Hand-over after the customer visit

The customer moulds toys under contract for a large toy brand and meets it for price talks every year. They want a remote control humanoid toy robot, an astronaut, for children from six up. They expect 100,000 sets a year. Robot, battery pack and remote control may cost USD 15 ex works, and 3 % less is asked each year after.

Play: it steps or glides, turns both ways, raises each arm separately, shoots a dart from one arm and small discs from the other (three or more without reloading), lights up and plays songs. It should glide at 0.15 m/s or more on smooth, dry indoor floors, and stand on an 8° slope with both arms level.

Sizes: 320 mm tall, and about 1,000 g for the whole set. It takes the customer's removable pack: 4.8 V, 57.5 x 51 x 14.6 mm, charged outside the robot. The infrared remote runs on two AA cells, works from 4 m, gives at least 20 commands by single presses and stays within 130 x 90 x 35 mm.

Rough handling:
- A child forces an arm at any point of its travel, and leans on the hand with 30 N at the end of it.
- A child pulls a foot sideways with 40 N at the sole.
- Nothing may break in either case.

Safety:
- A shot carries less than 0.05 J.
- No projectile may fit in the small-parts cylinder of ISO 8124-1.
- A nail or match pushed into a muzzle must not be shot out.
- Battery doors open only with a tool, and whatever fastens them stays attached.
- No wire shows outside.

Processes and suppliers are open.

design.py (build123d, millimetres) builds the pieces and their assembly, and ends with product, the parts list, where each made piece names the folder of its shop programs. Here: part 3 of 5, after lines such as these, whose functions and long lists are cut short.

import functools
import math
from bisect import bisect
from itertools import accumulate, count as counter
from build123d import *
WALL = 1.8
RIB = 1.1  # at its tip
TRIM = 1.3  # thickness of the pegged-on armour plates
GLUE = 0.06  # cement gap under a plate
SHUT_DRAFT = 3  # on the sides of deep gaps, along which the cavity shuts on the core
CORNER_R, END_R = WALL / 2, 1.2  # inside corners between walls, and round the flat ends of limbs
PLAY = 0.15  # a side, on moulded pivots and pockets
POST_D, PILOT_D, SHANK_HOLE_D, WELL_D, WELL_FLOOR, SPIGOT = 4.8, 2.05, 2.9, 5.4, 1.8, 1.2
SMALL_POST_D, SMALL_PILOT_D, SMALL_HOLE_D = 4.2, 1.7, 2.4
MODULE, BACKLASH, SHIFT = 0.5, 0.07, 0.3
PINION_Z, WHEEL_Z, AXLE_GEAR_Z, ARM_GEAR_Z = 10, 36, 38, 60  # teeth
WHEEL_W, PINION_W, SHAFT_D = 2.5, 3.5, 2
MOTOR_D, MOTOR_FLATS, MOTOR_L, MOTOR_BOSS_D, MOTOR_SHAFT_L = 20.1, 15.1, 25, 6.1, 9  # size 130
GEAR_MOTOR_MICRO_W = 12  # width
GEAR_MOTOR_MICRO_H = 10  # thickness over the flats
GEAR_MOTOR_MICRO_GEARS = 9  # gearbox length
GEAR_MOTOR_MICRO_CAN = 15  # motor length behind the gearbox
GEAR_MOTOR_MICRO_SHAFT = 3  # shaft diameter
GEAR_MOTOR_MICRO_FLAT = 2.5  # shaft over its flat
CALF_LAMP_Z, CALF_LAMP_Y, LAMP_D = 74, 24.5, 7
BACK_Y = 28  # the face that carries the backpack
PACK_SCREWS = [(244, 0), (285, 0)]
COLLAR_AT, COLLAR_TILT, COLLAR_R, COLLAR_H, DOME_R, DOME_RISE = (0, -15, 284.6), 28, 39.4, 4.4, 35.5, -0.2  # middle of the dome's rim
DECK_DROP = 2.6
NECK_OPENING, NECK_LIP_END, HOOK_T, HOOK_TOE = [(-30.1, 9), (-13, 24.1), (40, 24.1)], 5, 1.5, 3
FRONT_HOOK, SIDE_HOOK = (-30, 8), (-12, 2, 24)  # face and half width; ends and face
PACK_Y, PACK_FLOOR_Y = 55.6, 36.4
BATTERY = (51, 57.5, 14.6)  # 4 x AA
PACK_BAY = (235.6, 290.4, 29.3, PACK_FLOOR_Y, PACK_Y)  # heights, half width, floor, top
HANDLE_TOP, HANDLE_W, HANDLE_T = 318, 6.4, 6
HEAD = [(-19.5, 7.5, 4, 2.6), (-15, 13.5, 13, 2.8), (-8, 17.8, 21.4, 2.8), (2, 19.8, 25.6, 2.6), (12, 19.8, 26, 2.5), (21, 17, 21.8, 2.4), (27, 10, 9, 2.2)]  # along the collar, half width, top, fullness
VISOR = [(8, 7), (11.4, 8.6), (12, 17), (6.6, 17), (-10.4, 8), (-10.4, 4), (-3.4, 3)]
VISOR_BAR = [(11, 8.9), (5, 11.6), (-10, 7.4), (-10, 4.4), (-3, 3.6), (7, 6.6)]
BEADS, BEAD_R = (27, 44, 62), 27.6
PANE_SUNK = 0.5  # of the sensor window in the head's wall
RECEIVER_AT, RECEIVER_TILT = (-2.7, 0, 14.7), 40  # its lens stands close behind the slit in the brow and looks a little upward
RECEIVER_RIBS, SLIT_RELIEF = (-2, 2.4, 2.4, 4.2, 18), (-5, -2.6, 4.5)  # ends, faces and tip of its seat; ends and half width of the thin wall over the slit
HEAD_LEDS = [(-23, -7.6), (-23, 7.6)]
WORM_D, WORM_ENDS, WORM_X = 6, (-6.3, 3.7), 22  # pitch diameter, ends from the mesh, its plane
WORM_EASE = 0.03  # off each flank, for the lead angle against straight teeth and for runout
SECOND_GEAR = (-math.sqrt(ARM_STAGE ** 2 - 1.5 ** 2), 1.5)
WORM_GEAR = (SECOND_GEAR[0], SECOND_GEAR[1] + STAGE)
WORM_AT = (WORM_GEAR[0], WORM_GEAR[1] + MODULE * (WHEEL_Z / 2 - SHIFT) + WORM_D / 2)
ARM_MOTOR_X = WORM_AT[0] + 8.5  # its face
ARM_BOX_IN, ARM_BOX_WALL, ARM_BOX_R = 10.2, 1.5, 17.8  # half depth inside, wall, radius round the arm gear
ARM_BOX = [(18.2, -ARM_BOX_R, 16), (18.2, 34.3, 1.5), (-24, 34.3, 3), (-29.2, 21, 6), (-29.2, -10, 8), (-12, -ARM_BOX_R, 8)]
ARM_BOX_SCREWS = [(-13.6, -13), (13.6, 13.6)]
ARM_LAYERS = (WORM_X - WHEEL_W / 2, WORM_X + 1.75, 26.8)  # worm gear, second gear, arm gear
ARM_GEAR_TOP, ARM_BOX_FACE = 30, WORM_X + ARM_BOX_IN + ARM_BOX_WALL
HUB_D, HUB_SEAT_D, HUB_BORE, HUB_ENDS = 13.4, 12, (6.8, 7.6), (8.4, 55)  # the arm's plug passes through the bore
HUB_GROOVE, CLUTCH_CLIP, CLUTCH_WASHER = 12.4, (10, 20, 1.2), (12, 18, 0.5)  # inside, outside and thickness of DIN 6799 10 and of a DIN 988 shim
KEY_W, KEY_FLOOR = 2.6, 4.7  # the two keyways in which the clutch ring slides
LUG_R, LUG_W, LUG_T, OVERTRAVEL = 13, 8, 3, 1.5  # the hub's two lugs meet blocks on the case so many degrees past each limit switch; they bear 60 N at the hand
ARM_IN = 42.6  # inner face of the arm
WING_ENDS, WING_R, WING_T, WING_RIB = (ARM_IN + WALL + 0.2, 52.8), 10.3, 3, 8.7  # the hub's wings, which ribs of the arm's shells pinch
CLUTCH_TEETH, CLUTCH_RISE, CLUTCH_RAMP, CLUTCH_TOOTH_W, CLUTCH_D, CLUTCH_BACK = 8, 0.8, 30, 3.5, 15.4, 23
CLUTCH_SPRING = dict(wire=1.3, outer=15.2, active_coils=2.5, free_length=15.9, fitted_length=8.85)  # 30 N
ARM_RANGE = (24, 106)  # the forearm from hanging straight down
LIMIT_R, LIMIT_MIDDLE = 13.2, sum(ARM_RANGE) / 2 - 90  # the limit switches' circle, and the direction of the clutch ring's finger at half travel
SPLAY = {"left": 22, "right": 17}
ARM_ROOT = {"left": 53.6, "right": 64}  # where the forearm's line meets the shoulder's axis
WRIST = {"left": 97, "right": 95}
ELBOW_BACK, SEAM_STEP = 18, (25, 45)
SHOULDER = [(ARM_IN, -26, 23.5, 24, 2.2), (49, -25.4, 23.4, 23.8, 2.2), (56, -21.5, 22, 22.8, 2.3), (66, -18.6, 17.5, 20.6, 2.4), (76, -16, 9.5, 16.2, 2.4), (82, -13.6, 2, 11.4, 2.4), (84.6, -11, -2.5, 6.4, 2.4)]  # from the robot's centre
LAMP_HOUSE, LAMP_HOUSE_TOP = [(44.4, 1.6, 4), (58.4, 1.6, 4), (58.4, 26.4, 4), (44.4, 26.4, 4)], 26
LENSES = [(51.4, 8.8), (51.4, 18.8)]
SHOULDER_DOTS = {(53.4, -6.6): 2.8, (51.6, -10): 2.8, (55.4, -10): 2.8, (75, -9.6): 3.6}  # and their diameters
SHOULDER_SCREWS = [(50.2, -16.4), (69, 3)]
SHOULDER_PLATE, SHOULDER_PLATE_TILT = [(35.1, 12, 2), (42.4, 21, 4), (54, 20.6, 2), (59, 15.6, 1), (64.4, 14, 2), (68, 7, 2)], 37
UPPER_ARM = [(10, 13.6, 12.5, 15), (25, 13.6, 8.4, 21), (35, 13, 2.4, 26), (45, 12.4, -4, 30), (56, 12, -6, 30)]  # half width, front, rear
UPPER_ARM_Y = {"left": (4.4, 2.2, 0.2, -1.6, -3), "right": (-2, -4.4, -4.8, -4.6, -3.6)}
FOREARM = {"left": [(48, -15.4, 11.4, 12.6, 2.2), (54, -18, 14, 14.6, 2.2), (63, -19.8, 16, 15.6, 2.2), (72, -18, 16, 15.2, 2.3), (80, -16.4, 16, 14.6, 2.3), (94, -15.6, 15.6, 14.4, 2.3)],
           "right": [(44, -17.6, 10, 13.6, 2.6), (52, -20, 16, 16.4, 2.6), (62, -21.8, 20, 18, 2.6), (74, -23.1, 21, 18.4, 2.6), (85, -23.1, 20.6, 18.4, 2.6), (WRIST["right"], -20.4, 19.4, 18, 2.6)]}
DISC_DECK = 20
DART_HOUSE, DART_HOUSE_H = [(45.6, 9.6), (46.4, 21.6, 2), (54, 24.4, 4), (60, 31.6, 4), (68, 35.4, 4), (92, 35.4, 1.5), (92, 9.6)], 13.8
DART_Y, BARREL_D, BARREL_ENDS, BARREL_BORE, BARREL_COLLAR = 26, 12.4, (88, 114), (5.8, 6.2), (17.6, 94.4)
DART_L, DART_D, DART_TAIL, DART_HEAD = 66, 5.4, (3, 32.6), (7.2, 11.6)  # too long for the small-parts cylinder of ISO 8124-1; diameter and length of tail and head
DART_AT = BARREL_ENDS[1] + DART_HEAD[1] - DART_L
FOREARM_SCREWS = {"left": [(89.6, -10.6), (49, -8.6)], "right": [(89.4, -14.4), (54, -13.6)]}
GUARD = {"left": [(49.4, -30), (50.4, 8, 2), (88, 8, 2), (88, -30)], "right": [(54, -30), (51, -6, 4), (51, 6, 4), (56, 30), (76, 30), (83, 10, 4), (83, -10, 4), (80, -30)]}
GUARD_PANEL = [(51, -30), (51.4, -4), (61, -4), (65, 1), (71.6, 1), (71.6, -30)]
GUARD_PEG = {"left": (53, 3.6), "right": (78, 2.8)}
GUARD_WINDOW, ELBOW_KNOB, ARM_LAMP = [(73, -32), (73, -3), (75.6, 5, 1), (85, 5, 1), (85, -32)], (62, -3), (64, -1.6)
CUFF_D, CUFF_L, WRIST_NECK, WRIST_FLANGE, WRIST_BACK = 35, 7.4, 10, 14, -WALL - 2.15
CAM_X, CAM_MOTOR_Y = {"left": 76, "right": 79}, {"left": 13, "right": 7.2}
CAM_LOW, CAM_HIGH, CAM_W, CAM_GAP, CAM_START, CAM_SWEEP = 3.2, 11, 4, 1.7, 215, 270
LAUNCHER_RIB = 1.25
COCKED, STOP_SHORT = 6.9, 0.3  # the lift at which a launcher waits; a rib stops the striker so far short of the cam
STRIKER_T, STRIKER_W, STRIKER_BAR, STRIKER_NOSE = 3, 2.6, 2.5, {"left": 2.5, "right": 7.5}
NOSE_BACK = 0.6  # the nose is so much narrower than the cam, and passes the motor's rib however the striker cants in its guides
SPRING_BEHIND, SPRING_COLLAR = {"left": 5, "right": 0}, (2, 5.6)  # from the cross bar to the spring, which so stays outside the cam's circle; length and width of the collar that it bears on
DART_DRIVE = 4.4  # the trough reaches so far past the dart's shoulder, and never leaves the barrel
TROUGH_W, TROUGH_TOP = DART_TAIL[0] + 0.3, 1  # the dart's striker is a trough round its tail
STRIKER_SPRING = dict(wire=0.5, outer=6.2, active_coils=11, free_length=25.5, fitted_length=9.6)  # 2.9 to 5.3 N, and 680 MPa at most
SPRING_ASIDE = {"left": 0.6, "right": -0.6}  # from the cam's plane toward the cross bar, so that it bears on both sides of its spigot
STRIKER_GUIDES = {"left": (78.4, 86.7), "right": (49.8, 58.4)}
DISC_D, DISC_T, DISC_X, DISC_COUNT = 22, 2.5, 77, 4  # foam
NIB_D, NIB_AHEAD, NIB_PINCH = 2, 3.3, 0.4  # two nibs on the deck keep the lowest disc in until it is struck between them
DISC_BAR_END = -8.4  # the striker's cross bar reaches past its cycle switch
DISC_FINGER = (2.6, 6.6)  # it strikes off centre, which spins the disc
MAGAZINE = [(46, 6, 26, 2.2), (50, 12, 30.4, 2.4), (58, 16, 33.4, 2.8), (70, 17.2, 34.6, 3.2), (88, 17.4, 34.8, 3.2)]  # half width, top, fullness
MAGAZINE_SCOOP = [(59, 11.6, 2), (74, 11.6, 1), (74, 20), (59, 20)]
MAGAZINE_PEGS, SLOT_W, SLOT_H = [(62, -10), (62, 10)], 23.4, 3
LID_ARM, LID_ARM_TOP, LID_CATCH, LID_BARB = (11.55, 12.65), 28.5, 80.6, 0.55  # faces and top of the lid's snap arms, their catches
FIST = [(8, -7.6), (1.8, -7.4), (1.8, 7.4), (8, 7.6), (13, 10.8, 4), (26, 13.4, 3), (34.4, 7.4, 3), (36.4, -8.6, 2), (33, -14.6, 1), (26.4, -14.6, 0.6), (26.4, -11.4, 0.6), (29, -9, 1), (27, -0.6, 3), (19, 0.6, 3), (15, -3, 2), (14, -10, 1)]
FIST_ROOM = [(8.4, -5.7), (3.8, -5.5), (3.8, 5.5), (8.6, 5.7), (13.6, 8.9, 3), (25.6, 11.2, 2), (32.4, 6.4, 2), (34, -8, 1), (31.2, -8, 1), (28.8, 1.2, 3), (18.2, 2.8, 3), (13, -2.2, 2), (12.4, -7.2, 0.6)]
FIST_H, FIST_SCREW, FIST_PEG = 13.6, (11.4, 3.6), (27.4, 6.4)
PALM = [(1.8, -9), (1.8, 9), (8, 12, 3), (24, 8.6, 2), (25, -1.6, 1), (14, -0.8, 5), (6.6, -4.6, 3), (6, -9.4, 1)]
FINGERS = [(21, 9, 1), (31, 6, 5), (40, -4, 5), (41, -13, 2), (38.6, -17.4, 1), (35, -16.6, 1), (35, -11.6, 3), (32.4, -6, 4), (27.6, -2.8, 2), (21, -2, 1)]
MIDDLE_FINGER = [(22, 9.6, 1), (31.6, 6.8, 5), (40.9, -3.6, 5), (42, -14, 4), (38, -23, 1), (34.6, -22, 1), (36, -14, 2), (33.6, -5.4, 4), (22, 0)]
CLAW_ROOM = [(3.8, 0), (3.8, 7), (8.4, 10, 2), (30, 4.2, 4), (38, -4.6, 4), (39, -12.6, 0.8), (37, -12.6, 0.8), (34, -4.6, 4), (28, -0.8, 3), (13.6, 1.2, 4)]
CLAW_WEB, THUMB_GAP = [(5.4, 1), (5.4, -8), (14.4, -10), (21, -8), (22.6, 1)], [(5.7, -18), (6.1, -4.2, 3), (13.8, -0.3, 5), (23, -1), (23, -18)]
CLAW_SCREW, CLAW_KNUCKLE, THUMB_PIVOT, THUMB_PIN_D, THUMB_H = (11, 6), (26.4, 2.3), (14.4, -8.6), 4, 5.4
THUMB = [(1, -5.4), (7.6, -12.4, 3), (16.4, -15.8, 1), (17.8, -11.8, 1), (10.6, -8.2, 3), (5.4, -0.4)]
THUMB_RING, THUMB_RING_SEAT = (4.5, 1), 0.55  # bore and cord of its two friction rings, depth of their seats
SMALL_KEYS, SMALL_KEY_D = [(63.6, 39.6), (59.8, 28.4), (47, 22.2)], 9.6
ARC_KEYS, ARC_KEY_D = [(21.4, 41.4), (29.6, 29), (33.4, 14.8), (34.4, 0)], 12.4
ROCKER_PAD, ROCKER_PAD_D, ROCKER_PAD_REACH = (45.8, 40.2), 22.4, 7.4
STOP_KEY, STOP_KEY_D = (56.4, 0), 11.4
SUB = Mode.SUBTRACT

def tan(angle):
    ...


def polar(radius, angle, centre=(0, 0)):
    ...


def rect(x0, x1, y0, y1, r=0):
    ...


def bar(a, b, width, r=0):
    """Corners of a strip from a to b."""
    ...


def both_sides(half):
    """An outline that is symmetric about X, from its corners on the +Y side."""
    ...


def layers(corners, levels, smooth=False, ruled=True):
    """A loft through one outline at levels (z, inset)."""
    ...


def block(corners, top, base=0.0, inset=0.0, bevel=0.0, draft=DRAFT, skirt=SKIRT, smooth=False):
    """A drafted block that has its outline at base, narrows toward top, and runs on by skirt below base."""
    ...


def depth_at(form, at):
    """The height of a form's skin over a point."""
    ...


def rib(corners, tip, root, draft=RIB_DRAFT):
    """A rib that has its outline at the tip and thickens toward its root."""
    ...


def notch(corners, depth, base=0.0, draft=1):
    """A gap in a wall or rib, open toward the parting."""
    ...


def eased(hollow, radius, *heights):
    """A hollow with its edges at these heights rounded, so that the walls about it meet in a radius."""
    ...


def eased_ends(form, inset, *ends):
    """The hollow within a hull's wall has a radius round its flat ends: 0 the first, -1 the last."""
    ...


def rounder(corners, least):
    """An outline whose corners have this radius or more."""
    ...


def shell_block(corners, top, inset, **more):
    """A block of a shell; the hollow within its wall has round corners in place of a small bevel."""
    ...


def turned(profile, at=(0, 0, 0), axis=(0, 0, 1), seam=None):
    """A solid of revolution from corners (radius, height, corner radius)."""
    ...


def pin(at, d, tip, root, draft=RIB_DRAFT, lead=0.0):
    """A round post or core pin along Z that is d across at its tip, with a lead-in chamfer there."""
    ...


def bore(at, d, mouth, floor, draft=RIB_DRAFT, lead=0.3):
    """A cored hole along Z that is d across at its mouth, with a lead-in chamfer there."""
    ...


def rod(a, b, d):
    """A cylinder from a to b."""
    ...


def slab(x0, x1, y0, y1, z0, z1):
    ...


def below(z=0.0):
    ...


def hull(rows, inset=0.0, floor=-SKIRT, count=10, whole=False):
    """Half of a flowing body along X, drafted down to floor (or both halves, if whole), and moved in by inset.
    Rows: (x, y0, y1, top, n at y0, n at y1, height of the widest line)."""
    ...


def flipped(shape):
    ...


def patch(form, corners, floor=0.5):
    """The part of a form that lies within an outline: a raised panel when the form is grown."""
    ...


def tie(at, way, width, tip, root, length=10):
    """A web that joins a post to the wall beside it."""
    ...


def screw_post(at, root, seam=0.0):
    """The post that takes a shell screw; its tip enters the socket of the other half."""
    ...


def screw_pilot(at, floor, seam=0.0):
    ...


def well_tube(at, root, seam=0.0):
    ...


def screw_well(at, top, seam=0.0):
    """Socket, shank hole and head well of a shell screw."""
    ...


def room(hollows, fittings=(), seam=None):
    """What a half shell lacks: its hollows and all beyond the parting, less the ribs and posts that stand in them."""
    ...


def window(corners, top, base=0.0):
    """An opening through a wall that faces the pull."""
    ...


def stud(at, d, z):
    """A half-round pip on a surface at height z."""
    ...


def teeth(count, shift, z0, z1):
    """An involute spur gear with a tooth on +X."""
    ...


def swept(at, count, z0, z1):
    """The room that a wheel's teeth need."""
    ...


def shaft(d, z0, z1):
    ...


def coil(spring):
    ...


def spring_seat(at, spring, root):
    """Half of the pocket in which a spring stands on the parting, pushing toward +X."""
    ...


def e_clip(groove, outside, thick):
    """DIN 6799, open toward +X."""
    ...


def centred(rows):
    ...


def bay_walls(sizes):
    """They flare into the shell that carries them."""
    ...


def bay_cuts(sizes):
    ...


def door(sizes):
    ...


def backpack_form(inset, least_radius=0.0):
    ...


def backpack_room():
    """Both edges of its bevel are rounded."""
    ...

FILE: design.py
def make_backpack():
    outer = both_sides([(268, 37.6), (282, 41.4, 10), (HANDLE_TOP, 32.4, 11)])
    inner = both_sides([(302.6, 30.4, 2.4), (HANDLE_TOP - HANDLE_W, 27.2, 4)])
    handle = block(outer, BACK_Y + HANDLE_T, BACK_Y, bevel=1.8, skirt=0).cut(layers(inner, [(BACK_Y - 1, 0), (BACK_Y + HANDLE_T - 1.4, -0.2), (BACK_Y + HANDLE_T + 0.2, -1.8)]))
    with BuildPart() as pack:
        add([backpack_form(0), handle])
        add(room([backpack_room()], bay_walls(PACK_BAY), below(BACK_Y)), mode=SUB)
        add([*bay_cuts(PACK_BAY), *(rib(rect(265 - long, 265 + long, -half, half), PACK_FLOOR_Y - 3, PACK_FLOOR_Y + 1) for long, half in ((8.2, 4), (16, 3.2))), *(pin(at, SHANK_HOLE_D, 30, 40, 0) for at in PACK_SCREWS)], mode=SUB)
        add([rib(rect(PACK_BAY[0] - 0.5, PACK_BAY[1] - BATTERY[0] - 0.7, y - 0.6, y + 0.6), PACK_Y - 5, PACK_FLOOR_Y - 0.5) for y in (-23, -5, 5, 23)])  # the pack's end stops
        add([rib(rect(PACK_BAY[0] + 6, PACK_BAY[1] - 4, y - 0.6, y + 0.6), PACK_Y - WALL - BATTERY[2] - 0.2, PACK_FLOOR_Y - 0.5) for y in (-20, -8, 8, 20)])  # the pack lies on these, clear of the screws
    return pack.part


def make_battery_door():
    return door(PACK_BAY)


def make_battery():
    """Four AA cells side by side in a sleeve."""
    high, wide, thick = BATTERY
    with BuildPart() as pack:
        with BuildSketch(Plane.YZ):
            SlotOverall(wide, thick)
        extrude(amount=high / 2, both=True)
    return pack.part


def make_battery_plug():
    """A mated JST SM pair with its latch; it lies in the slot under the pack."""
    return slab(-8, 8, -3.8, 3.8, 0, 8).fuse(slab(-4, 5, -1.8, 1.8, 4, 10.4))

# ---------------------------------------------------------------- collar, head and dome
def collar_hooks():
    under = -COLLAR_H - WALL - 0.1
    (x, half), (x0, x1, y) = FRONT_HOOK, SIDE_HOOK
    hook = lambda leg, toe: [slab(*leg, under, 0.5 - COLLAR_H), slab(*toe, under - HOOK_T, under)]
    return [*hook((x, x + HOOK_T, -half, half), (x - HOOK_TOE, x + HOOK_T, -half, half)),
            *(s for side in (-1, 1) for s in hook(*((x0, x1, *sorted((side * (y - HOOK_T), side * (y + reach)))) for reach in (0, HOOK_TOE))))]


def make_collar():
    seat = -COLLAR_H
    back = (BACK_Y - WALL - COLLAR_AT[1] - COLLAR_H * math.sin(math.radians(COLLAR_TILT))) / math.cos(math.radians(COLLAR_TILT)) - 0.1
    beads = [stud(polar(BEAD_R, 180 + side * angle), 5, -DECK_DROP) for angle in BEADS for side in (-1, 1)]
    pods = [block(bar(polar(23.4, 180 + side * angle), polar(31.6, 180 + side * (angle + 9)), 3.2, 1.5), -DECK_DROP + 1.8, -DECK_DROP, bevel=0.8, skirt=1) for angle in (74, 84) for side in (-1, 1)]
    with BuildPart() as collar:
        add([turned([(0, seat), (COLLAR_R, seat), (COLLAR_R - 0.4, -0.6, 1.4), (DOME_R + 0.25, 0), (DOME_R + 0.1, -DECK_DROP), (0, -DECK_DROP)]),
             block(both_sides([(0, COLLAR_R - 0.1), (back - 12, COLLAR_R, 6), (back, 34)]), seat + WALL - 0.1, seat, skirt=0), *beads, *pods, *collar_hooks()])
        add(rib(rect(DOME_R - 0.4, DOME_R + 0.7, -2.8, 2.8, 0.3), -DECK_DROP, 0.5), mode=SUB)  # room for the dome's gate, at the back
        add([*(pin(at, 3.1, -8, 0, 0) for at in HEAD_LEDS), rib(rect(-7, 7, -5, 5, 2), -8, 0), *(pin((x, 0), 3.1, -8, 0, 0) for x in (-11, 20)),
             *(rib(bar(polar(DOME_R - 0.9, angle - 4.4), polar(DOME_R - 0.9, angle + 4.4), 1.7), -8, -DECK_DROP + 0.01) for angle in (0, 120, 240))], mode=SUB)
    return collar.part


def make_dome():
    centre, r = DOME_RISE, DOME_R
    with BuildPart() as dome:
        with BuildSketch(Plane.XZ):
            with BuildLine():
                for radius in (r, r - 1.5):
                    Line((radius, -DECK_DROP), (radius, centre))
                    RadiusArc((radius, centre), (0, centre + radius), -radius)
                Line((r, -DECK_DROP), (r - 1.5, -DECK_DROP))
                Line((0, centre + r), (0, centre + r - 1.5))
            make_face()
        revolve(axis=Axis.Z)
        add([rib(bar(polar(r - 0.8, angle - 4), polar(r - 0.8, angle + 4), 1.1), -COLLAR_H, -DECK_DROP + 0.5) for angle in (0, 120, 240)])  # tabs
    return dome.part


@functools.cache
def head_hull(inset):
    return hull([(*row, row[-1], -DECK_DROP) for row in centred(HEAD)], inset, -6)


def face_place():
    """The face, looking straight ahead: X up, Z forward."""
    return Rot(0, COLLAR_TILT - 90, 0)


def sensor_slit(grown=0.0):
    return rib(rect(-7 - grown, -4.6 + grown, -6 - grown, 6 + grown, 0.4), 15, 40)


def slit_relief():
    """The wall over the slit is thinned from within, so that level rays pass under it."""
    x0, x1, half = SLIT_RELIEF
    return rib(rect(x0, x1, -half, half), 26, 18, SHUT_DRAFT) & head_hull(0.1)


def receiver_place():
    return Pos(RECEIVER_AT) * Rot(0, RECEIVER_TILT, 0)


def receiver_seat():
    """Two notched ribs take its top, its face and its sides."""
    x0, x1, inside, outside, tip = RECEIVER_RIBS
    pocket = receiver_place() * rib(rect(-3 - GLUE, 10, -3 - GLUE, 3 + GLUE), 7 + GLUE, -3, 1)
    return [rib(rect(x0, x1, *sorted((side * inside, side * outside))), tip, 30).cut(pocket) for side in (-1, 1)]


def make_head():
    strap = patch(head_hull(-0.6), rect(-1, 6, -24, 24), -DECK_DROP - 1)
    crest = patch(head_hull(-0.9), both_sides([(-8.4, 7.6), (2, 8.4), (24, 6)]))
    chin = patch(head_hull(-1.2), both_sides([(-22, 3), (-15, 2.4)]), -DECK_DROP - 1) & (face_place() * slab(-30, -3.7, -9, 9, 0, 40))
    with BuildPart() as head:
        add([head_hull(0), crest, chin, strap])
        add(room([head_hull(1.5)], [*(pin((x, 0), 2.9, -COLLAR_H, 30, 0.5, 0.3) for x in (-11, 20)), *receiver_seat()], below(-DECK_DROP)), mode=SUB)
        add([sensor_slit().cut(head_hull(PANE_SUNK + GLUE)), sensor_slit() & slab(-20, 0, -4.8, 4.8, 0, 40)], mode=SUB)  # the pane lies on a ledge at each end
        add(slit_relief(), mode=SUB)
    return head.part


def make_visor():
    """In the face's axes."""
    with BuildPart() as visor:
        add(patch(face_place().inverse() * head_hull(-TRIM), both_sides(VISOR), 13.8))
        add([patch(face_place().inverse() * head_hull(-2.6), [(x, side * y) for x, y in VISOR_BAR], 4) for side in (-1, 1)])
        add(face_place().inverse() * head_hull(-GLUE), mode=SUB)
    return visor.part


def make_sensor_window():
    with BuildPart() as pane:
        add(head_hull(-0.9) & sensor_slit(-0.14))
        add(head_hull(PANE_SUNK), mode=SUB)
    return pane.part


def make_receiver():
    """38 kHz infrared receiver, looking along -X. Its legs from +Y: output, ground, supply."""
    return slab(-3, 0, -3, 3, 0, 7).fuse(rod((-3, 0, 4), (-4.6, 0, 4), 4.4), *(slab(-1.2, -0.8, y - 0.25, y + 0.25, -4, 0) for y in (-2.5, 0, 2.5)))


# ---------------------------------------------------------------- shoulder gearboxes
def limit_places():
    """The leaf switches that the clutch ring's finger bends by 0.5 mm at each end of the arm's travel."""
    spread = (ARM_RANGE[1] - ARM_RANGE[0]) / 2 + 3.5
    return [Rot(0, 0, LIMIT_MIDDLE + side * spread) * Pos(LIMIT_R, 0, WORM_X - ARM_BOX_IN - 3.5) for side in (-1, 1)]


def limit_pockets():
    """Each switch is pushed in until its block meets a ledge."""
    return [place * slab(-2.57, 2.57, -2.07, 2.07, -2, 4.5) for place in limit_places()]


def arm_stops():
    """Two blocks on the case that the hub's lugs meet at both ends, so that a forced arm loads neither clutch nor gears."""
    half = 90 - (ARM_RANGE[1] - ARM_RANGE[0]) / 2 - OVERTRAVEL
    flank = [polar(LUG_W / 2 + 0.03, half - 90, polar(reach, half)) for reach in (9.2, LUG_R - 0.6)]
    return [Rot(0, 0, sum(ARM_RANGE) / 2 + way) * block(both_sides([*flank, (LUG_R - 0.4, 3)]), ARM_BOX_FACE + LUG_T, ARM_BOX_FACE, draft=0.5, skirt=0.5) for way in (90, 270)]


def arm_box_gaps(side):
    x, y = ARM_MOTOR_X + MOTOR_L, WORM_AT[1]
    return [block(rect(x - 1.2, x + 6, y - 3.6, y + 3.6), WORM_X + side * 7.6, WORM_X, draft=SHUT_DRAFT)]  # the motor's terminals


def arm_box_half(outer):
    side = 1 if outer else -1
    level = lambda depth: WORM_X + side * depth
    floor, face, far = level(ARM_BOX_IN), level(ARM_BOX_IN + ARM_BOX_WALL), level(14)
    x, y, flat = ARM_MOTOR_X, WORM_AT[1], MOTOR_FLATS / 2 + 0.1
    first, second = (ARM_LAYERS[k] + (WHEEL_W + PINION_W + 0.15 if outer else -0.15) for k in (0, 1))
    passing = swept((0, 0), ARM_GEAR_Z, ARM_GEAR_TOP + 0.5, second - 1) if outer else swept(WORM_GEAR, WHEEL_Z, ARM_LAYERS[0] - 0.5, second + 1)
    bosses = [pin(WORM_GEAR, 4.1, first, far, 0.5), pin(SECOND_GEAR, 4.1, second, far, 0.5).cut(passing)]
    fittings = [*(tie(at, way, 3.6, level(0.1), far) for at, way in zip(ARM_BOX_SCREWS, (-115, 0))),
                *(pin(at, SMALL_POST_D if outer else 6.6, WORM_X, far) for at in ARM_BOX_SCREWS),
                rib(rect(x - 1.3, x - 0.1, y - 2, 36), level(MOTOR_BOSS_D / 2 + 0.05), far, 0.5), rib(rect(x - 1.3, x - 0.1, y + 3.1, 36), WORM_X, far, 0.5),  # the motor's face
                rib(rect(x + 17, x + 19, y - flat - 1.2, y - flat), WORM_X, far, 0.5), rib(rect(x + MOTOR_L + 0.1, 19, 14, 36), WORM_X, far, 0.5), rib(rect(x + 3, x + 19, y + flat, 36), WORM_X, far, 0.5)]
    if outer:
        bosses += [pin((0, 0), HUB_D + 3.2, ARM_GEAR_TOP + 0.2, far)]
        relief, holes = arm_stops(), [bore((0, 0), HUB_D + 0.2, face, ARM_GEAR_TOP, 0), *(bore(at, SMALL_PILOT_D, WORM_X, floor, lead=0.2) for at in ARM_BOX_SCREWS)]
    else:
        fittings += [tie(ARM_BOX_SCREWS[1], -30, 3, level(0.1), far), *(place * rib(rect(-2.5, 5.5, -3.2, 3.2), 5.6, 2) for place in limit_places())]
        relief = [pin((0, 0), HUB_SEAT_D + 3.2, level(13.4), floor), bosses[1].cut(below(floor))]  # the second gear's boss stands past the parting
        holes = [bore((0, 0), HUB_SEAT_D + 0.2, floor, far, 0), *(pin(at, 4.5, level(1.6), far) for at in ARM_BOX_SCREWS), *(pin(at, SMALL_HOLE_D, level(-1), level(3), 0) for at in ARM_BOX_SCREWS),
                 *limit_pockets(), *(place * slab(-2.57, 1.5, -1.1, 1.1, 4, 6) for place in limit_places())]
    hollow = eased(block(rounder(ARM_BOX, 2.5), level(ARM_BOX_IN + 1.4), WORM_X, 1.4, draft=0.6).cut(*bosses), ARM_BOX_WALL / 2, floor)
    with BuildPart() as case:
        add([block(ARM_BOX, face, WORM_X, draft=0.6, skirt=0), *relief])
        add(hollow.cut(*fittings), mode=SUB)
        add([*arm_box_gaps(side), *holes, *(pin(at, SHAFT_D + 0.02, level(ARM_BOX_IN + 0.1), tip - side * 0.1, 0.5) for at, tip in ((WORM_GEAR, first), (SECOND_GEAR, second)))], mode=SUB)  # each pin is held at its ends
    return case.part


@functools.cache
def make_arm_case_right():
    return arm_box_half(True)


def make_arm_case_left():
    return flipped(make_arm_case_right())


@functools.cache
def make_arm_lid_right():
    return arm_box_half(False)


def make_arm_lid_left():
    return flipped(make_arm_lid_right())


def make_arm_gear_pin():
    return shaft(SHAFT_D, 0, 20)


def make_worm():
    """Single start, right-handed; Z from the mesh."""
    lead, r = math.pi * MODULE, WORM_D / 2
    tip, root = r + MODULE, r - 1.25 * MODULE
    width = lambda radius: lead / 4 + WORM_EASE + (radius - r) * tan(20)  # of the groove, to each side
    section = Face(Wire.make_polygon([(root, 0, -width(root)), (tip + 0.05, 0, -width(tip + 0.05)), (tip + 0.05, 0, width(tip + 0.05)), (root, 0, width(root))]))
    groove = Solid.sweep(section, Wire([Edge.make_helix(lead, lead, r)]), is_frenet=True)
    with BuildPart() as worm:
        add(pin((0, 0), 2 * tip, *WORM_ENDS, 0))
        for turn in range(-5, 3):
            add(Pos(0, 0, turn * lead) * groove, mode=SUB)
        Hole((SHAFT_D - 0.04) / 2)  # pressed on the motor's knurled shaft
    return worm.part


def clutch_ramps(rise):
    """Radial teeth with shallow flanks, on the arm gear's face."""
    half = lambda high: CLUTCH_TOOTH_W / 2 - high / tan(CLUTCH_RAMP)
    corners = [(HUB_SEAT_D / 2 - 0.4, side * half(high), ARM_LAYERS[2] + high) for side, high in ((-1, -0.15), (1, -0.15), (1, rise), (-1, rise))]
    tooth = Solid.extrude(Face(Wire.make_polygon(corners)), ((CLUTCH_D - HUB_SEAT_D) / 2 + 0.6, 0, 0))
    return [Rot(0, 0, 360 * k / CLUTCH_TEETH) * tooth for k in range(CLUTCH_TEETH)]


def make_arm_gear():
    with BuildPart() as gear:
        add(teeth(ARM_GEAR_Z, -SHIFT, ARM_LAYERS[2], ARM_GEAR_TOP))
        add([turned([(8.4, ARM_GEAR_TOP - 1.4), (12.6, ARM_GEAR_TOP - 1.4), (12.7, ARM_GEAR_TOP), (8.3, ARM_GEAR_TOP)]), *clutch_ramps(CLUTCH_RISE + 0.1)], mode=SUB)
        Hole((HUB_SEAT_D + 0.15) / 2)
    return gear.part


def make_clutch_ring():
    """Nylon on acetal, greased. Two keys slide in the hub; the teeth slip at 0.25 N m (0.38 if they run dry), and the gears bear 0.52. Its finger works the limit switches."""
    face, r = ARM_LAYERS[2] - 0.1, HUB_SEAT_D / 2 + 0.1
    keys = [slab(*sorted((side * (KEY_FLOOR + 0.15), side * (r + 1))), 0.1 - KEY_W / 2, KEY_W / 2 - 0.1, CLUTCH_BACK, face) for side in (-1, 1)]
    with BuildPart() as ring:
        add([pin((0, 0), CLUTCH_D, face, CLUTCH_BACK), block(rect(r + 0.3, LIMIT_R + 1.3, -1.5, 1.5), CLUTCH_BACK + 2.4, CLUTCH_BACK + 0.1, skirt=0), rib(rect(LIMIT_R - 1.2, LIMIT_R + 1.2, -1.25, 1.25), 19, CLUTCH_BACK + 1)])
        add([tooth & rod((0, 0, 20), (0, 0, 30), CLUTCH_D - 0.1) for tooth in clutch_ramps(CLUTCH_RISE)])
        add(pin((0, 0), 2 * r, CLUTCH_BACK - 1, ARM_GEAR_TOP, 0).cut(*keys), mode=SUB)
    return ring.part


def make_clutch_spring():
    return coil(CLUTCH_SPRING)


def make_clutch_clip():
    return e_clip(*CLUTCH_CLIP)


def make_clutch_washer():
    inside, outside, thick = CLUTCH_WASHER
    with BuildPart() as washer:
        with BuildSketch():
            Circle(outside / 2)
            Circle(inside / 2 + 0.05, mode=SUB)
        extrude(amount=thick)
    return washer.part


def make_shoulder_hub():
    """A closed tube along X, outward; the arm's wires run through it."""
    seat, r, floor, (start, end), past = HUB_SEAT_D / 2, HUB_D / 2, CLUTCH_CLIP[0] / 2, HUB_ENDS, HUB_GROOVE + CLUTCH_CLIP[2] + 0.05
    profile = [(HUB_BORE[0] / 2, start), (seat - 0.4, start), (seat, start + 0.4), (seat, HUB_GROOVE), (floor, HUB_GROOVE), (floor, past), (seat, past), (seat, ARM_GEAR_TOP), (r, ARM_GEAR_TOP),
               (r, end - 0.4), (r - 0.4, end), (HUB_BORE[1] / 2 + 0.5, end), (HUB_BORE[1] / 2, end - 0.5)]
    lugs, wings = rect(ARM_BOX_FACE + 0.2, ARM_BOX_FACE + LUG_T, -LUG_R, LUG_R, 0.4), rect(*WING_ENDS, -WING_R, WING_R, 1)
    with BuildPart() as hub:
        add([block(corners, side * thick / 2, draft=0.5, skirt=0) for corners, thick in ((lugs, LUG_W), (wings, WING_T)) for side in (-1, 1)])
        add(rod((start, 0, 0), (end, 0, 0), HUB_SEAT_D), mode=SUB)
        add(turned(profile, axis=(1, 0, 0), seam=(0, 0, 1)))
        add([rib(rect(0, ARM_LAYERS[2], -KEY_W / 2, KEY_W / 2), side * KEY_FLOOR, side * r, 0.5) for side in (-1, 1)], mode=SUB)
    return hub.part


def make_leaf_switch():
    """The block that holds the leaves, with two solder tags."""
    return slab(-2.5, 2.5, -2, 2, 0, 4.5).fuse(*(slab(2, 4.5, y - 0.15, y + 0.15, 0, 1.4) for y in (-1.2, 1.2))).cut(make_switch_leaves())


def make_switch_leaves():
    """They close when bent along Y."""
    return slab(-1.1, 1.1, -0.1, 0.1, 2, 13)


# ---------------------------------------------------------------- arms
def on_shoulder(arm):
    """The shoulder's axes in the arm's: X outward along the hub, Y up."""
    return Rot(0, 0, 90 - SPLAY[arm]) * Pos(-ARM_ROOT[arm], 0, 0)


def elbow_seam(front):
    return -ELBOW_BACK if front else ELBOW_BACK


def arm_seam(front, lift=0.0):
    """All that lies beyond the stepped parting."""
    z = elbow_seam(front)
    corners = [(-100, 0), (SEAM_STEP[0], 0), (SEAM_STEP[1], z), (200, z), (200, -100), (-100, -100)]
    return Solid.extrude(Face(Wire.make_polygon([(x, -100, h + lift) for x, h in corners])), (0, 200, 0))


@functools.cache
def shoulder_hull(inset):
    return eased_ends(hull(SHOULDER, inset, count=16), inset, 0)


@functools.cache
def forearm_hull(arm, front, inset):
    if arm == "right" and front:
        rows = [(x, y0, y1, 16.4 if k == 0 else DISC_DECK + 1.6, 4.2) for k, (x, y0, y1, *_) in enumerate(FOREARM[arm])]
        return eased_ends(hull(rows, inset, -5), inset, -1) & below(DISC_DECK - inset)
    form = hull(FOREARM[arm], inset, -5)
    return eased_ends(form, inset, -1) if arm == "right" else form  # the left one ends within its cuff


def plate_place():
    """Square to the shoulder's armour plate, in the shoulder's axes."""
    return Rot(0, 0, -SHOULDER_PLATE_TILT) * Rot(-90, 0, 0)


def upper_hull(arm, front, inset):
    seam = elbow_seam(front)
    step = lambda x: seam * min(max((x - SEAM_STEP[0]) / (SEAM_STEP[1] - SEAM_STEP[0]), 0), 1)
    return hull([(x, y - half, y + half, ahead if front else behind, 2.6, 2.6, step(x)) for (x, half, ahead, behind), y in zip(UPPER_ARM, UPPER_ARM_Y[arm])], inset, min(seam, 0) - 4)


def arm_form(arm, front, inset):
    seam = elbow_seam(front)
    shoulder = [shoulder_hull(inset), shell_block(LAMP_HOUSE, LAMP_HOUSE_TOP, inset, bevel=1, skirt=4) if front else block(LAMP_HOUSE, 13, inset=inset, bevel=3, skirt=4)]
    forearm = [forearm_hull(arm, front, inset)]
    if arm == "left":
        r, end = CUFF_D / 2 + 0.1 - inset, WRIST[arm] - inset
        forearm += [turned([(0, 88.2 + 0.8 * inset), (r - 0.4, 88.6 + 0.7 * inset), (r, 90.2 + 0.4 * inset), (r, end - 0.4, END_R if inset == WALL else 0), (0, end)], axis=(1, 0, 0), seam=(0, 0, -1)),
                    block(DART_HOUSE, DART_HOUSE_H, inset=inset, bevel=2.4, skirt=4), shell_block(rect(68, 86.6, 30, 43, 1.5), 8.4, inset, bevel=1.4, skirt=3.5)]
    return [upper_hull(arm, front, inset), *(on_shoulder(arm) * s for s in shoulder), *(Pos(0, 0, seam) * s for s in forearm)]


def arm_gaps(arm, front):
    end, neck = WRIST[arm], WRIST_NECK / 2 + 0.1
    shoulder = [rod((38, 0, 0), (ARM_IN + WALL + 1, 0, 0), HUB_D + 0.1), plate_place() * rod((48, 0, 44), (48, 0, 70), 3.1)]  # hub, the plate's peg
    forearm = [block(rect(end - 3, end + 2, -neck, neck), neck, draft=0.5, skirt=6)]
    if arm == "left":
        forearm += [rod((89, DART_Y, 0), (BARREL_COLLAR[1] + 1, DART_Y, 0), BARREL_D + 0.2), notch(rect(50.4, 60, 4, 13), 7)]
    elif front:
        forearm += [window(rect(CAM_X[arm] - CAM_HIGH - STRIKER_NOSE[arm] - 0.6, CAM_X[arm] - 8, DISC_FINGER[0] - 0.6, DISC_FINGER[1] + 0.6), DISC_DECK + 1, DISC_DECK - 3)]  # the striker's finger
    return [*(on_shoulder(arm) * s for s in shoulder), *(Pos(0, 0, elbow_seam(front)) * s for s in forearm)]


def bridge(x0, x1, y0, y1, root, *notches):
    """A rib that reaches the parting, with notches (corners, depth)."""
    return rib(rect(x0, x1, y0, y1), 0, root, 0.5).cut(*(block(corners, depth, draft=0.5, skirt=1) for corners, depth in notches))


def cam_y(arm):
    return CAM_MOTOR_Y[arm] + CAM_GAP + CAM_W / 2


def striker_back(arm):
    return CAM_X[arm] - CAM_LOW - STRIKER_NOSE[arm]


def striker_shoulder(arm):
    """Where its spring bears."""
    return striker_back(arm) - SPRING_BEHIND[arm]


def striker_seat(arm):
    return striker_shoulder(arm) - COCKED - STRIKER_SPRING["fitted_length"], cam_y(arm) + SPRING_ASIDE[arm]


def cycle_switch_at(arm):
    """The striker meets its leaves as it is cocked."""
    return striker_back(arm) - COCKED - 0.1, cam_y(arm) + 5.1 if arm == "left" else -7.2


def launcher_ribs(arm, front):
    x, face, root, half, seat = CAM_X[arm], CAM_MOTOR_Y[arm], 24, GEAR_MOTOR_MICRO_W / 2 + 0.05, striker_seat(arm)
    across = lambda y, wide, deep, start=x - 7.5, end=x + 7.5: bridge(start, end, y, y + LAUNCHER_RIB, root, (rect(x - wide, x + wide, y - 2, y + 4), deep))
    tail, stop = face - GEAR_MOTOR_MICRO_GEARS - GEAR_MOTOR_MICRO_CAN - 0.05 - LAUNCHER_RIB, striker_back(arm) + STRIKER_BAR - STOP_SHORT
    if arm == "left":
        rod_y, beside, ways = DART_Y, (5.6, 12), [(DART_D / 2, TROUGH_TOP if front else DART_D / 2), (DART_TAIL[0] / 2, DART_TAIL[0] / 2)]
        ends = [across(face + 0.05, 2.2, 2.2), across(face + 7.4, 1.7, 1.7, stop, STRIKER_GUIDES[arm][0] + 0.6)]
    else:
        rod_y, beside, ways = 0, (4.2, 3.6), [(STRIKER_W / 2, STRIKER_T / 2)]
        ends = [across(face + 0.05, 2.2, 2.2, stop)]
    ribs = [rib(rect(x - 7.4, x + 7.4, tail - 6, tail + 0.5), 5, root), *ends, *(across(face - back, half, GEAR_MOTOR_MICRO_H / 2 + 0.05) for back in (9.4, 19)), across(tail, 4.6, 2.7),
            *(bridge(g, g + LAUNCHER_RIB, rod_y - beside[0], rod_y + beside[1], root, *((rect(g - 2, g + 4, rod_y - wide - PLAY, rod_y + wide + PLAY), deep + PLAY) for wide, deep in ways))
              for g in STRIKER_GUIDES[arm]),
            *spring_seat(seat, STRIKER_SPRING, root), tie((seat[0] + 0.85, seat[1] + STRIKER_SPRING["outer"] / 2 + 0.7), 90, 4.1, 0.1, root)]
    if not front:
        u, v = cycle_switch_at(arm)
        ribs += [rib(rect(u - 3.3, u + 3.3, v - 0.8, v + 0.8), 8, root).cut(slab(u - 2.02, u + 2.02, v - 3, v + 3, 0, 11.5))]
    return ribs


def arm_screws(arm, front):
    """Their places, each with the height of the seam there."""
    upper = [(on_shoulder(arm) * Pos(*at)).position for at in SHOULDER_SCREWS]
    return [*(((p.X, p.Y), 0) for p in upper), *((at, elbow_seam(front)) for at in FOREARM_SCREWS[arm])]


def lens_holes(arm, grown=0.0):
    return [on_shoulder(arm) * pin(at, 4.15 + grown, LAMP_HOUSE_TOP - 2.1, LAMP_HOUSE_TOP + 2, 0) for at in LENSES]


def guard_peg(arm, front, d, past):
    """Locates an elbow guard while its cement sets."""
    skin = depth_at(forearm_hull(arm, front, 0), GUARD_PEG[arm])
    return pin(GUARD_PEG[arm], d, skin - 2.4 - past, skin + 0.6 + past, 0, 0.3)


def arm_half(arm, front):
    seam, top, screws = elbow_seam(front), on_shoulder(arm), arm_screws(arm, front)
    low = Pos(0, 0, seam)
    x, r = WING_ENDS[1] + 0.2, HUB_D / 2 + 0.05
    fittings = [top * bridge(x, x + RIB, -WING_R, WING_R, 30, (rect(x - 2, x + 4, -r - 0.06, r + 0.06), r)),
                *(top * rib(rect(ARM_IN + 1, x + 0.5, y - RIB / 2, y + RIB / 2), WING_T / 2 + 0.02, 30, 0.5) for y in (-WING_RIB, WING_RIB)),
                *(low * r for r in launcher_ribs(arm, front)), *((screw_post if front else well_tube)(at, z + 26, z) for at, z in screws),
                *(tie(at, way, 2.6 if front else 7, z + 0.1, z + 26) for at, z in screws[2:] for way in ((-90, 0) if front else (-90, -45, 0))[:3 if at[0] > 80 else 1])]
    holes = [screw_pilot(at, z + 8, z) if front else screw_well(at, z + 30, z) for at, z in screws]
    middle = UPPER_ARM_Y[arm][2]
    relief = [patch(upper_hull(arm, front, -0.8), [(x, middle + y) for x, y in both_sides([(24, 5), (32, 5), (32, 22), (38.4, 22)])], min(seam, 0) - 2)]  # sleeve and strap
    if front:
        lip = block(rect(45.6, 57.2, 3, 24.6, 4.6), LAMP_HOUSE_TOP + 1, LAMP_HOUSE_TOP - 1, skirt=0).cut(rib(rect(46.7, 56.1, 4.1, 23.5, 4.4), LAMP_HOUSE_TOP, 30))
        relief += [top * s for s in (lip, *(stud(at, d, depth_at(shoulder_hull(-0.7), at)) for at, d in SHOULDER_DOTS.items()), patch(shoulder_hull(-0.7), [(45, -2.4), (59, -2), (70, -6.6), (80.6, -7), (79.6, -11.6), (62, -15), (45, -15)]))]
        holes += lens_holes(arm)
    elif arm == "right":
        holes += [low * pin(ARM_LAMP, LAMP_D + 0.1, 12, 24, 0)]
    if arm == "right" and front:
        holes += [low * pin(at, 3.1, 16, 22, 0) for at in MAGAZINE_PEGS]
        relief += [low * pin((DISC_X + NIB_AHEAD, side * (DISC_D / 2 - NIB_PINCH + NIB_D / 2)), NIB_D, DISC_DECK + DISC_T - 0.2, DISC_DECK - 0.5, lead=0.3) for side in (-1, 1)]
    else:
        holes += [low * guard_peg(arm, front, 3.1, 1.2)]
    if arm == "left":
        r, end = BARREL_COLLAR[0] / 2, BARREL_COLLAR[1]
        relief += [low * turned([(0, 91), (r, 91), (r, end - 0.2, 0.5), (0, end)], (0, DART_Y, 0), (1, 0, 0), (0, 0, -1))]
        relief += [low * s for s in (*(block(rect(x, x + 3.4, 18, 33, 1), DART_HOUSE_H + 0.9, DART_HOUSE_H - 2.6, bevel=0.6, skirt=0) for x in (68.6, 74.4, 80.2)),
                                     *(block(bar(polar(8, angle, (64.6, 22.6)), polar(13.6, angle, (64.6, 22.6)), 1.6, 0.6), 2.4, skirt=1) for angle in (92, 106, 120, 134, 148)))]  # cooling ribs, hose
    with BuildPart() as half:
        add([*arm_form(arm, front, 0), *relief])
        add(room([*arm_form(arm, front, WALL), *arm_gaps(arm, front)], fittings, arm_seam(front)), mode=SUB)
        add(holes, mode=SUB)
    return half.part


def make_arm_front_left():
    return arm_half("left", True)


def make_arm_rear_left():
    return flipped(arm_half("left", False))


def make_arm_front_right():
    return flipped(arm_half("right", True))


def make_arm_rear_right():
    return arm_half("right", False)


def shoulder_skin(inset):
    return plate_place().inverse() * hull(SHOULDER, inset, count=16, whole=True)


def make_shoulder_plate():
    with BuildPart() as plate:
        add([patch(shoulder_skin(-TRIM - 0.15), both_sides(SHOULDER_PLATE), 47), patch(shoulder_skin(-TRIM - 0.75), both_sides([(35.9, 7), (66.6, 5)]), 30)])
        add(shoulder_skin(-0.15), mode=SUB)
        add(pin((48, 0), 2.8, 51, 55, lead=0.3))  # peg
    return plate.part


def make_twin_lens():
    with BuildPart() as lens:
        add(block(rect(46.8, 56, 4.2, 23.4, 4.4), LAMP_HOUSE_TOP + 1.1, LAMP_HOUSE_TOP, skirt=0))
        add([turned([(0, -2), (1.7, -2), (2, -1.7), (2, 0.5), (4, 0.5), (3.8, 1.8), (2.9, 1.8), (2.5, 1.3), (1.4, 2, 1), (0, 2)], (*at, LAMP_HOUSE_TOP)) for at in LENSES])
    return lens.part

def guard(arm, front):
    skin = functools.partial(forearm_hull, arm, front)
    with BuildPart() as plate:
        add(patch(skin(-TRIM), GUARD[arm], 0.05))
        if front:
            add(patch(skin(-TRIM - 0.4), GUARD_PANEL, 0.05))
        else:
            at, top = (ELBOW_KNOB, 23) if arm == "left" else (ARM_LAMP, 21)
            add(turned([(0, 12), (9.4, 12), (9, top - 3.4, 0.6), (7.4, top - 3.2), (7, top, 0.8), (0, top)], (*at, 0)))
            add(pin(at, 10.4, top - 1.6, 10) if arm == "left" else pin(at, LAMP_D + 0.1, 10, 24, 0), mode=SUB)
            add([rib(rect(x - 2.8 - 6 * (x < 70), x + 2.8 + 6 * (x > 70), y - 2.8, y + 2.8, 2.7), 0, 30) for x, y in FOREARM_SCREWS[arm]], mode=SUB)  # the screws stay free
        add([skin(-GLUE), *([rib(GUARD_WINDOW, -1, 30)] if arm == "left" else [])], mode=SUB)
        add(guard_peg(arm, front, 2.8, 0))
    return plate.part


def make_guard_front_left():
    return guard("left", True)


def make_guard_rear_left():
    return flipped(guard("left", False))


def make_guard_right():
    return guard("right", False)


def make_cuff():
    r = CUFF_D / 2
    with BuildPart() as cuff:
        add(turned([(0, 0.05), (r - 0.9, 0.05), (r, 2.2), (r - 0.1, 4), (r - 0.6, 4.2), (r - 0.8, CUFF_L, 0.6), (r - 2.2, CUFF_L), (r - 2.4, 1.65, CORNER_R), (0, 1.65)]))
        add(slab(-WRIST_FLANGE / 2 - 0.2, WRIST_FLANGE / 2 + 0.2, -WRIST_NECK / 2 - 0.15, WRIST_NECK / 2 + 0.15, -1, 3), mode=SUB)
    return cuff.part


def wrist_root():
    """Neck and flange, which the arm's shells close round."""
    neck, flange, inside = WRIST_NECK / 2, WRIST_FLANGE / 2, -WALL - 0.55
    return block(both_sides([(WRIST_BACK, flange), (inside, flange), (inside, neck), (0.1, neck), (0.1, flange), (3, flange)]), neck, draft=0.5, skirt=0)


def hand_joint(at, screwed, depth):
    """Fittings and holes where a hand's halves are screwed together."""
    return ([well_tube(at, depth)], [screw_well(at, depth + 3)]) if screwed else ([screw_post(at, depth)], [screw_pilot(at, 7.4)])


def fist_half(inner):
    fittings, holes = hand_joint(FIST_SCREW, inner, FIST_H)
    ties = [tie(FIST_SCREW, 125, 7 if inner else 4.2, 0.1, FIST_H), *([tie(FIST_PEG, 55, 4.8, 0.1, FIST_H)] if inner else [])]
    knuckle = block([(25, 14.2, 1), (35.3, 7.9, 3), (37.2, -8.6, 1), (33, -8.6), (25, 9)], 4.6, bevel=0.5, skirt=0.5)
    with BuildPart() as fist:
        add([block(FIST, FIST_H, bevel=1.2, skirt=1), wrist_root(), knuckle, block([(26.6, -14), (26.6, -11.6), (30, -9), (34.4, -9), (32.6, -14)], FIST_H + 1.9, 1, 0.3, 0.8, skirt=0)])
        add(room([block(FIST_ROOM, FIST_H - WALL, bevel=0.5, skirt=2)], [*fittings, *ties, pin(FIST_PEG, 5.4, 0, FIST_H) if inner else pin(FIST_PEG, 2.8, -2.5, FIST_H, lead=0.3)]), mode=SUB)
        add([*holes, *([bore(FIST_PEG, 3, 0, 9)] if inner else [])], mode=SUB)
    return fist.part


def make_fist_outer():
    return fist_half(False)


def make_fist_inner():
    return flipped(fist_half(True))


def claw_room(inset):
    return [block(CLAW_ROOM, 8.6, inset=inset, skirt=2), block([(23.4, 5), *CLAW_ROOM[3:9], (23.4, 0.4)], 12, inset=inset + 0.15, skirt=2.5)]


def claw_half(front):
    fittings, holes = hand_joint(CLAW_SCREW, not front, 12)
    ear = turned([(0, THUMB_H + 0.1), (7.2, THUMB_H + 0.1), (7, 9, 0.8), (4.4, 9.2), (4, 8.6), (2.8, 8.6), (2.4, 10.6, 1), (0, 10.8)], (*THUMB_PIVOT, 0))
    with BuildPart() as claw:
        add(block(CLAW_WEB, 8.5, THUMB_H + 0.1, skirt=0))  # web over the thumb's root
        add([block(PALM, 10.4, bevel=1.2, skirt=1), block(FINGERS, 13.8, bevel=1, skirt=1.5), block(MIDDLE_FINGER, 5.8, bevel=0.6, skirt=0.5), wrist_root(), ear, pin(CLAW_KNUCKLE, 7, 14.7, 12.4, lead=0.5)])
        add(room([*claw_room(0), block(THUMB_GAP, THUMB_H + 0.2, draft=0.5)], [*fittings, tie(CLAW_SCREW, 85, 4.2 if front else 7, 0.1, 12)]), mode=SUB)
        add(holes, mode=SUB)
        if front:
            add(pin(THUMB_PIVOT, THUMB_PIN_D - 0.13, -THUMB_H - 2, THUMB_H + 1, 0.5, 0.3))
        else:
            add(bore(THUMB_PIVOT, THUMB_PIN_D, THUMB_H + 0.2, THUMB_H + 2.3, 0.5), mode=SUB)
    return claw.part


def make_claw_front():
    return claw_half(True)


def make_claw_rear():
    return flipped(claw_half(False))


def make_thumb():
    """From its pivot; a rubber ring in each face is squeezed against the claw."""
    with BuildPart() as thumb:
        add([pin((0, 0), 10.6, THUMB_H, 0), block(THUMB, THUMB_H - 0.1, bevel=0.7, skirt=0, draft=1)])
        add([pin((0, 0), THUMB_PIN_D + 0.2, 0, 7, 0.5), pin((0, 0), 7.1, THUMB_H - THUMB_RING_SEAT, 7)], mode=SUB)
        mirror(about=Plane.XY)
    return thumb.part


def make_friction_ring():
    inside, cord = THUMB_RING
    return Solid.make_torus((inside + cord) / 2, cord / 2)


# ---------------------------------------------------------------- launchers
def make_cam():
    """The low point is on -X; it lifts as it turns clockwise."""
    spiral = [(*polar(CAM_LOW + (CAM_HIGH - CAM_LOW) * k / 12, CAM_START + CAM_SWEEP * k / 12), 0) for k in range(13)]
    heel = (*polar(CAM_LOW, 108), 0)  # undercut, so that the striker falls freely
    tip = (*polar(CAM_HIGH, 131), 0)
    edges = [Edge.make_spline(spiral), Edge.make_line(spiral[-1], tip), Edge.make_line(tip, heel), Edge.make_three_point_arc(heel, (-CAM_LOW, 0, 0), spiral[0])]
    with BuildPart() as cam:
        add(Solid.extrude(Face(Wire(edges)), (0, 0, CAM_W)))
        add(rod((0, 0, -1), (0, 0, 6), GEAR_MOTOR_MICRO_SHAFT - 0.03).cut(slab(-2, 2, GEAR_MOTOR_MICRO_FLAT - GEAR_MOTOR_MICRO_SHAFT / 2 - 0.01, 3, -2, 7)), mode=SUB)  # on the motor's D shaft
    return cam.part


def cocking_turn():
    """How far the cam has turned when the striker's corner stands at the waiting lift."""
    reach, corner = CAM_LOW + COCKED, STRIKER_T / 2
    return CAM_START - 180 + CAM_SWEEP * (math.hypot(reach, corner) - CAM_LOW) / (CAM_HIGH - CAM_LOW) - math.degrees(math.atan2(corner, reach))


def striker(arm, reach):
    """Nose, spring spigot and the cross bar that reaches to one side, with the cam at its lowest."""
    back, rear, y, spigot = striker_back(arm), striker_shoulder(arm), cam_y(arm), striker_seat(arm)[1]
    with BuildPart() as part:
        with BuildSketch(Plane.XY.offset(-STRIKER_T / 2)):
            for x0, x1, a, b in ((back, back + STRIKER_BAR, *sorted((y, reach))), (rear, back + STRIKER_NOSE[arm], y - CAM_W / 2 + NOSE_BACK, y + CAM_W / 2), (rear - 4, rear, spigot - 1.8, spigot + 1.8)):
                Polygon((x0, a), (x1, a), (x1, b), (x0, b), align=None)
        extrude(amount=STRIKER_T)
    return part.part


def trough(grown=0.0):
    """The way of the dart's tail."""
    r = TROUGH_W / 2 + grown
    return rod((DART_AT, DART_Y, 0), (BARREL_ENDS[1], DART_Y, 0), 2 * r).fuse(slab(DART_AT, BARREL_ENDS[1], DART_Y - r, DART_Y + r, 0, STRIKER_T))


def make_dart_striker():
    """Its rim strikes the dart's shoulder; a nail or a match passes along the trough unstruck."""
    x, y, (long, wide) = striker_shoulder("left"), striker_seat("left")[1], SPRING_COLLAR
    with BuildPart() as part:
        add([striker("left", DART_Y - 1), rod((striker_back("left"), DART_Y, 0), (DART_AT + DART_TAIL[1] + DART_DRIVE, DART_Y, 0), DART_D) & below(TROUGH_TOP)])
        add(slab(x, x + long, y - wide / 2, y + wide / 2, -STRIKER_T / 2, STRIKER_T / 2))  # the spring's collar
        add(trough(), mode=SUB)
    return part.part


def make_disc_striker():
    back = striker_back("right")
    with BuildPart() as part:
        add([striker("right", DISC_BAR_END), slab(STRIKER_GUIDES["right"][0] - 1, back + STRIKER_BAR, -STRIKER_W / 2, STRIKER_W / 2, -STRIKER_T / 2, STRIKER_T / 2)])
        add(rib(rect(back + 0.25, back + STRIKER_BAR - 0.25, *DISC_FINGER), DISC_DECK + DISC_T - 0.7, 0, 0.5))  # the finger passes under the second disc
    return flipped(part.part)


def make_striker_spring():
    return coil(STRIKER_SPRING)


def make_barrel():
    """Six dummy tubes round the bore; Z from the breech."""
    length, r = BARREL_ENDS[1] - BARREL_ENDS[0], BARREL_D / 2 - 2.2
    with BuildPart() as barrel:
        add([block(rect(-7.4, 7.4, -7, 7, 1.5), 2.05, skirt=0, draft=0), pin((0, 0), 9, length - 0.6, 0.5, 0.5), *(pin(polar(r, 60 * k), 3.9, length, 1, 0.5) for k in range(6))])
        add([turned([(0, 0), (BARREL_BORE[0] / 2, 0), (BARREL_BORE[1] / 2, length), (0, length)]), *(pin(polar(r + 0.55, 60 * k), 1, length - 1, length + 1) for k in range(6))], mode=SUB)
    return barrel.part


def make_dart():
    """Z from the tail. Its soft head stands out to be gripped; the short neck behind that sticks in the muzzle, and the striker drives it clear. It leaves with under 0.03 J."""
    tail, r, neck, head, seat = DART_TAIL[0] / 2, DART_D / 2, BARREL_BORE[1] / 2 + 0.06, DART_HEAD[0] / 2, DART_L - DART_HEAD[1]
    return turned([(0, 0), (tail, 0, 1), (tail, DART_TAIL[1]), (r, DART_TAIL[1]), (r, seat - 2.4), (neck, seat - 1.4), (neck, seat), (head, seat), (head, DART_L, 3.4), (0, DART_L)])


def make_disc():
    with BuildPart() as disc:
        with BuildSketch():
            Circle(DISC_D / 2)
        extrude(amount=DISC_T)
    return disc.part


def magazine_form(inset):
    end = MAGAZINE[-1][0]
    return [hull([(*row, row[-1], DISC_DECK) for row in centred(MAGAZINE)], inset, DISC_DECK - 3), block(rect(end - 6, WRIST["right"] - 0.5, -16, 16, 1), DISC_DECK + SLOT_H + 1.7, DISC_DECK, inset, skirt=2)]


def magazine_gaps():
    end = MAGAZINE[-1][0]
    return [block(rect(end - 4, end + 10, -SLOT_W / 2, SLOT_W / 2), DISC_DECK + SLOT_H + 0.1, DISC_DECK), block(rect(end - 4.1, end + 0.55, -SLOT_W / 2 - 0.1, SLOT_W / 2 + 0.1), 31.4, DISC_DECK, draft=SHUT_DRAFT),  # muzzle, loading window
            block(rect(end - 4.3, end + 0.45, -LID_ARM[1] - 1.1, LID_ARM[1] + 1.1), LID_ARM_TOP + 0.2, DISC_DECK, draft=SHUT_DRAFT)]  # way of the lid's arms


def make_magazine():
    r = DISC_D / 2 + 0.3
    fittings = [*(pin(at, 2.9, DISC_DECK - 2, 36, lead=0.3) for at in MAGAZINE_PEGS), rib(rect(DISC_X - r - RIB, DISC_X - r, -7, 7), DISC_DECK + SLOT_H, 36),
                *(rib(rect(DISC_X - 0.6, DISC_X + 0.6, *sorted((side * r, side * 20))), DISC_DECK + 0.2, 36) for side in (-1, 1)),
                *(rib(rect(LID_CATCH, LID_CATCH + RIB, *sorted((side * (LID_ARM[1] + 0.15), side * 20))), DISC_DECK + SLOT_H + 1.6, 36) for side in (-1, 1)), rib(rect(DISC_X - 6, DISC_X + 6, -0.6, 0.6), DISC_DECK + DISC_COUNT * DISC_T + 0.8, 36)]
    with BuildPart() as cover:
        add([*magazine_form(0), patch(hull([(*row, row[-1], DISC_DECK) for row in centred(MAGAZINE)], -0.6, DISC_DECK - 4), rect(77.6, 81, -22, 22), DISC_DECK - 1)])
        add(room([*magazine_form(1.6), *magazine_gaps()], fittings, below(DISC_DECK + 0.02)), mode=SUB)
        add([rib([(p[0], side * p[1], *p[2:]) for p in MAGAZINE_SCOOP], DISC_DECK + 3, 40).cut(magazine_form(0.6)[0]) for side in (-1, 1)], mode=SUB)
    return cover.part


def make_magazine_lid():
    """Its two arms pass beside the discs and snap behind ribs of the magazine, at 1 % of strain; a pull of 8 N frees their 45 degree backs."""
    end, (inside, outside), low = MAGAZINE[-1][0], LID_ARM, DISC_DECK + SLOT_H + 1.8
    crest, tip = LID_CATCH - LID_BARB, LID_CATCH - 2.4
    arm = [(end + 1, inside), (tip, inside), (tip, outside - 0.1), (crest - 0.1, outside + LID_BARB), (crest, outside + LID_BARB), (LID_CATCH, outside), (end + 1, outside)]
    with BuildPart() as lid:
        add(hull([(x, -17.2, 17.2, top, 3.2, 3.2, DISC_DECK) for x, top in ((end + 0.1, 35.4), (end + 2, 35.8), (end + 4.3, 35.2))], 0, DISC_DECK - 1))
        add(below(low), mode=SUB)
        add([block([(x, side * y) for x, y in arm], LID_ARM_TOP, low, draft=0.5, skirt=0) for side in (-1, 1)])
        add(block(rect(end + 1, end + 5.4, -3.6, 3.6, 0.8), 36.2, low, skirt=0))  # thumb tab
    return lid.part


# ---------------------------------------------------------------- remote control
def mirrored_places(places):
    return [*places, *((x, -y) for x, y in places if y)]


def pad_contacts():
    """The 22 places where a dome of the key mat closes a contact."""
    return [*mirrored_places([*SMALL_KEYS, *ARC_KEYS]), STOP_KEY, *(polar(ROCKER_PAD_REACH, 90 * k, at) for at in mirrored_places([ROCKER_PAD]) for k in range(4))]
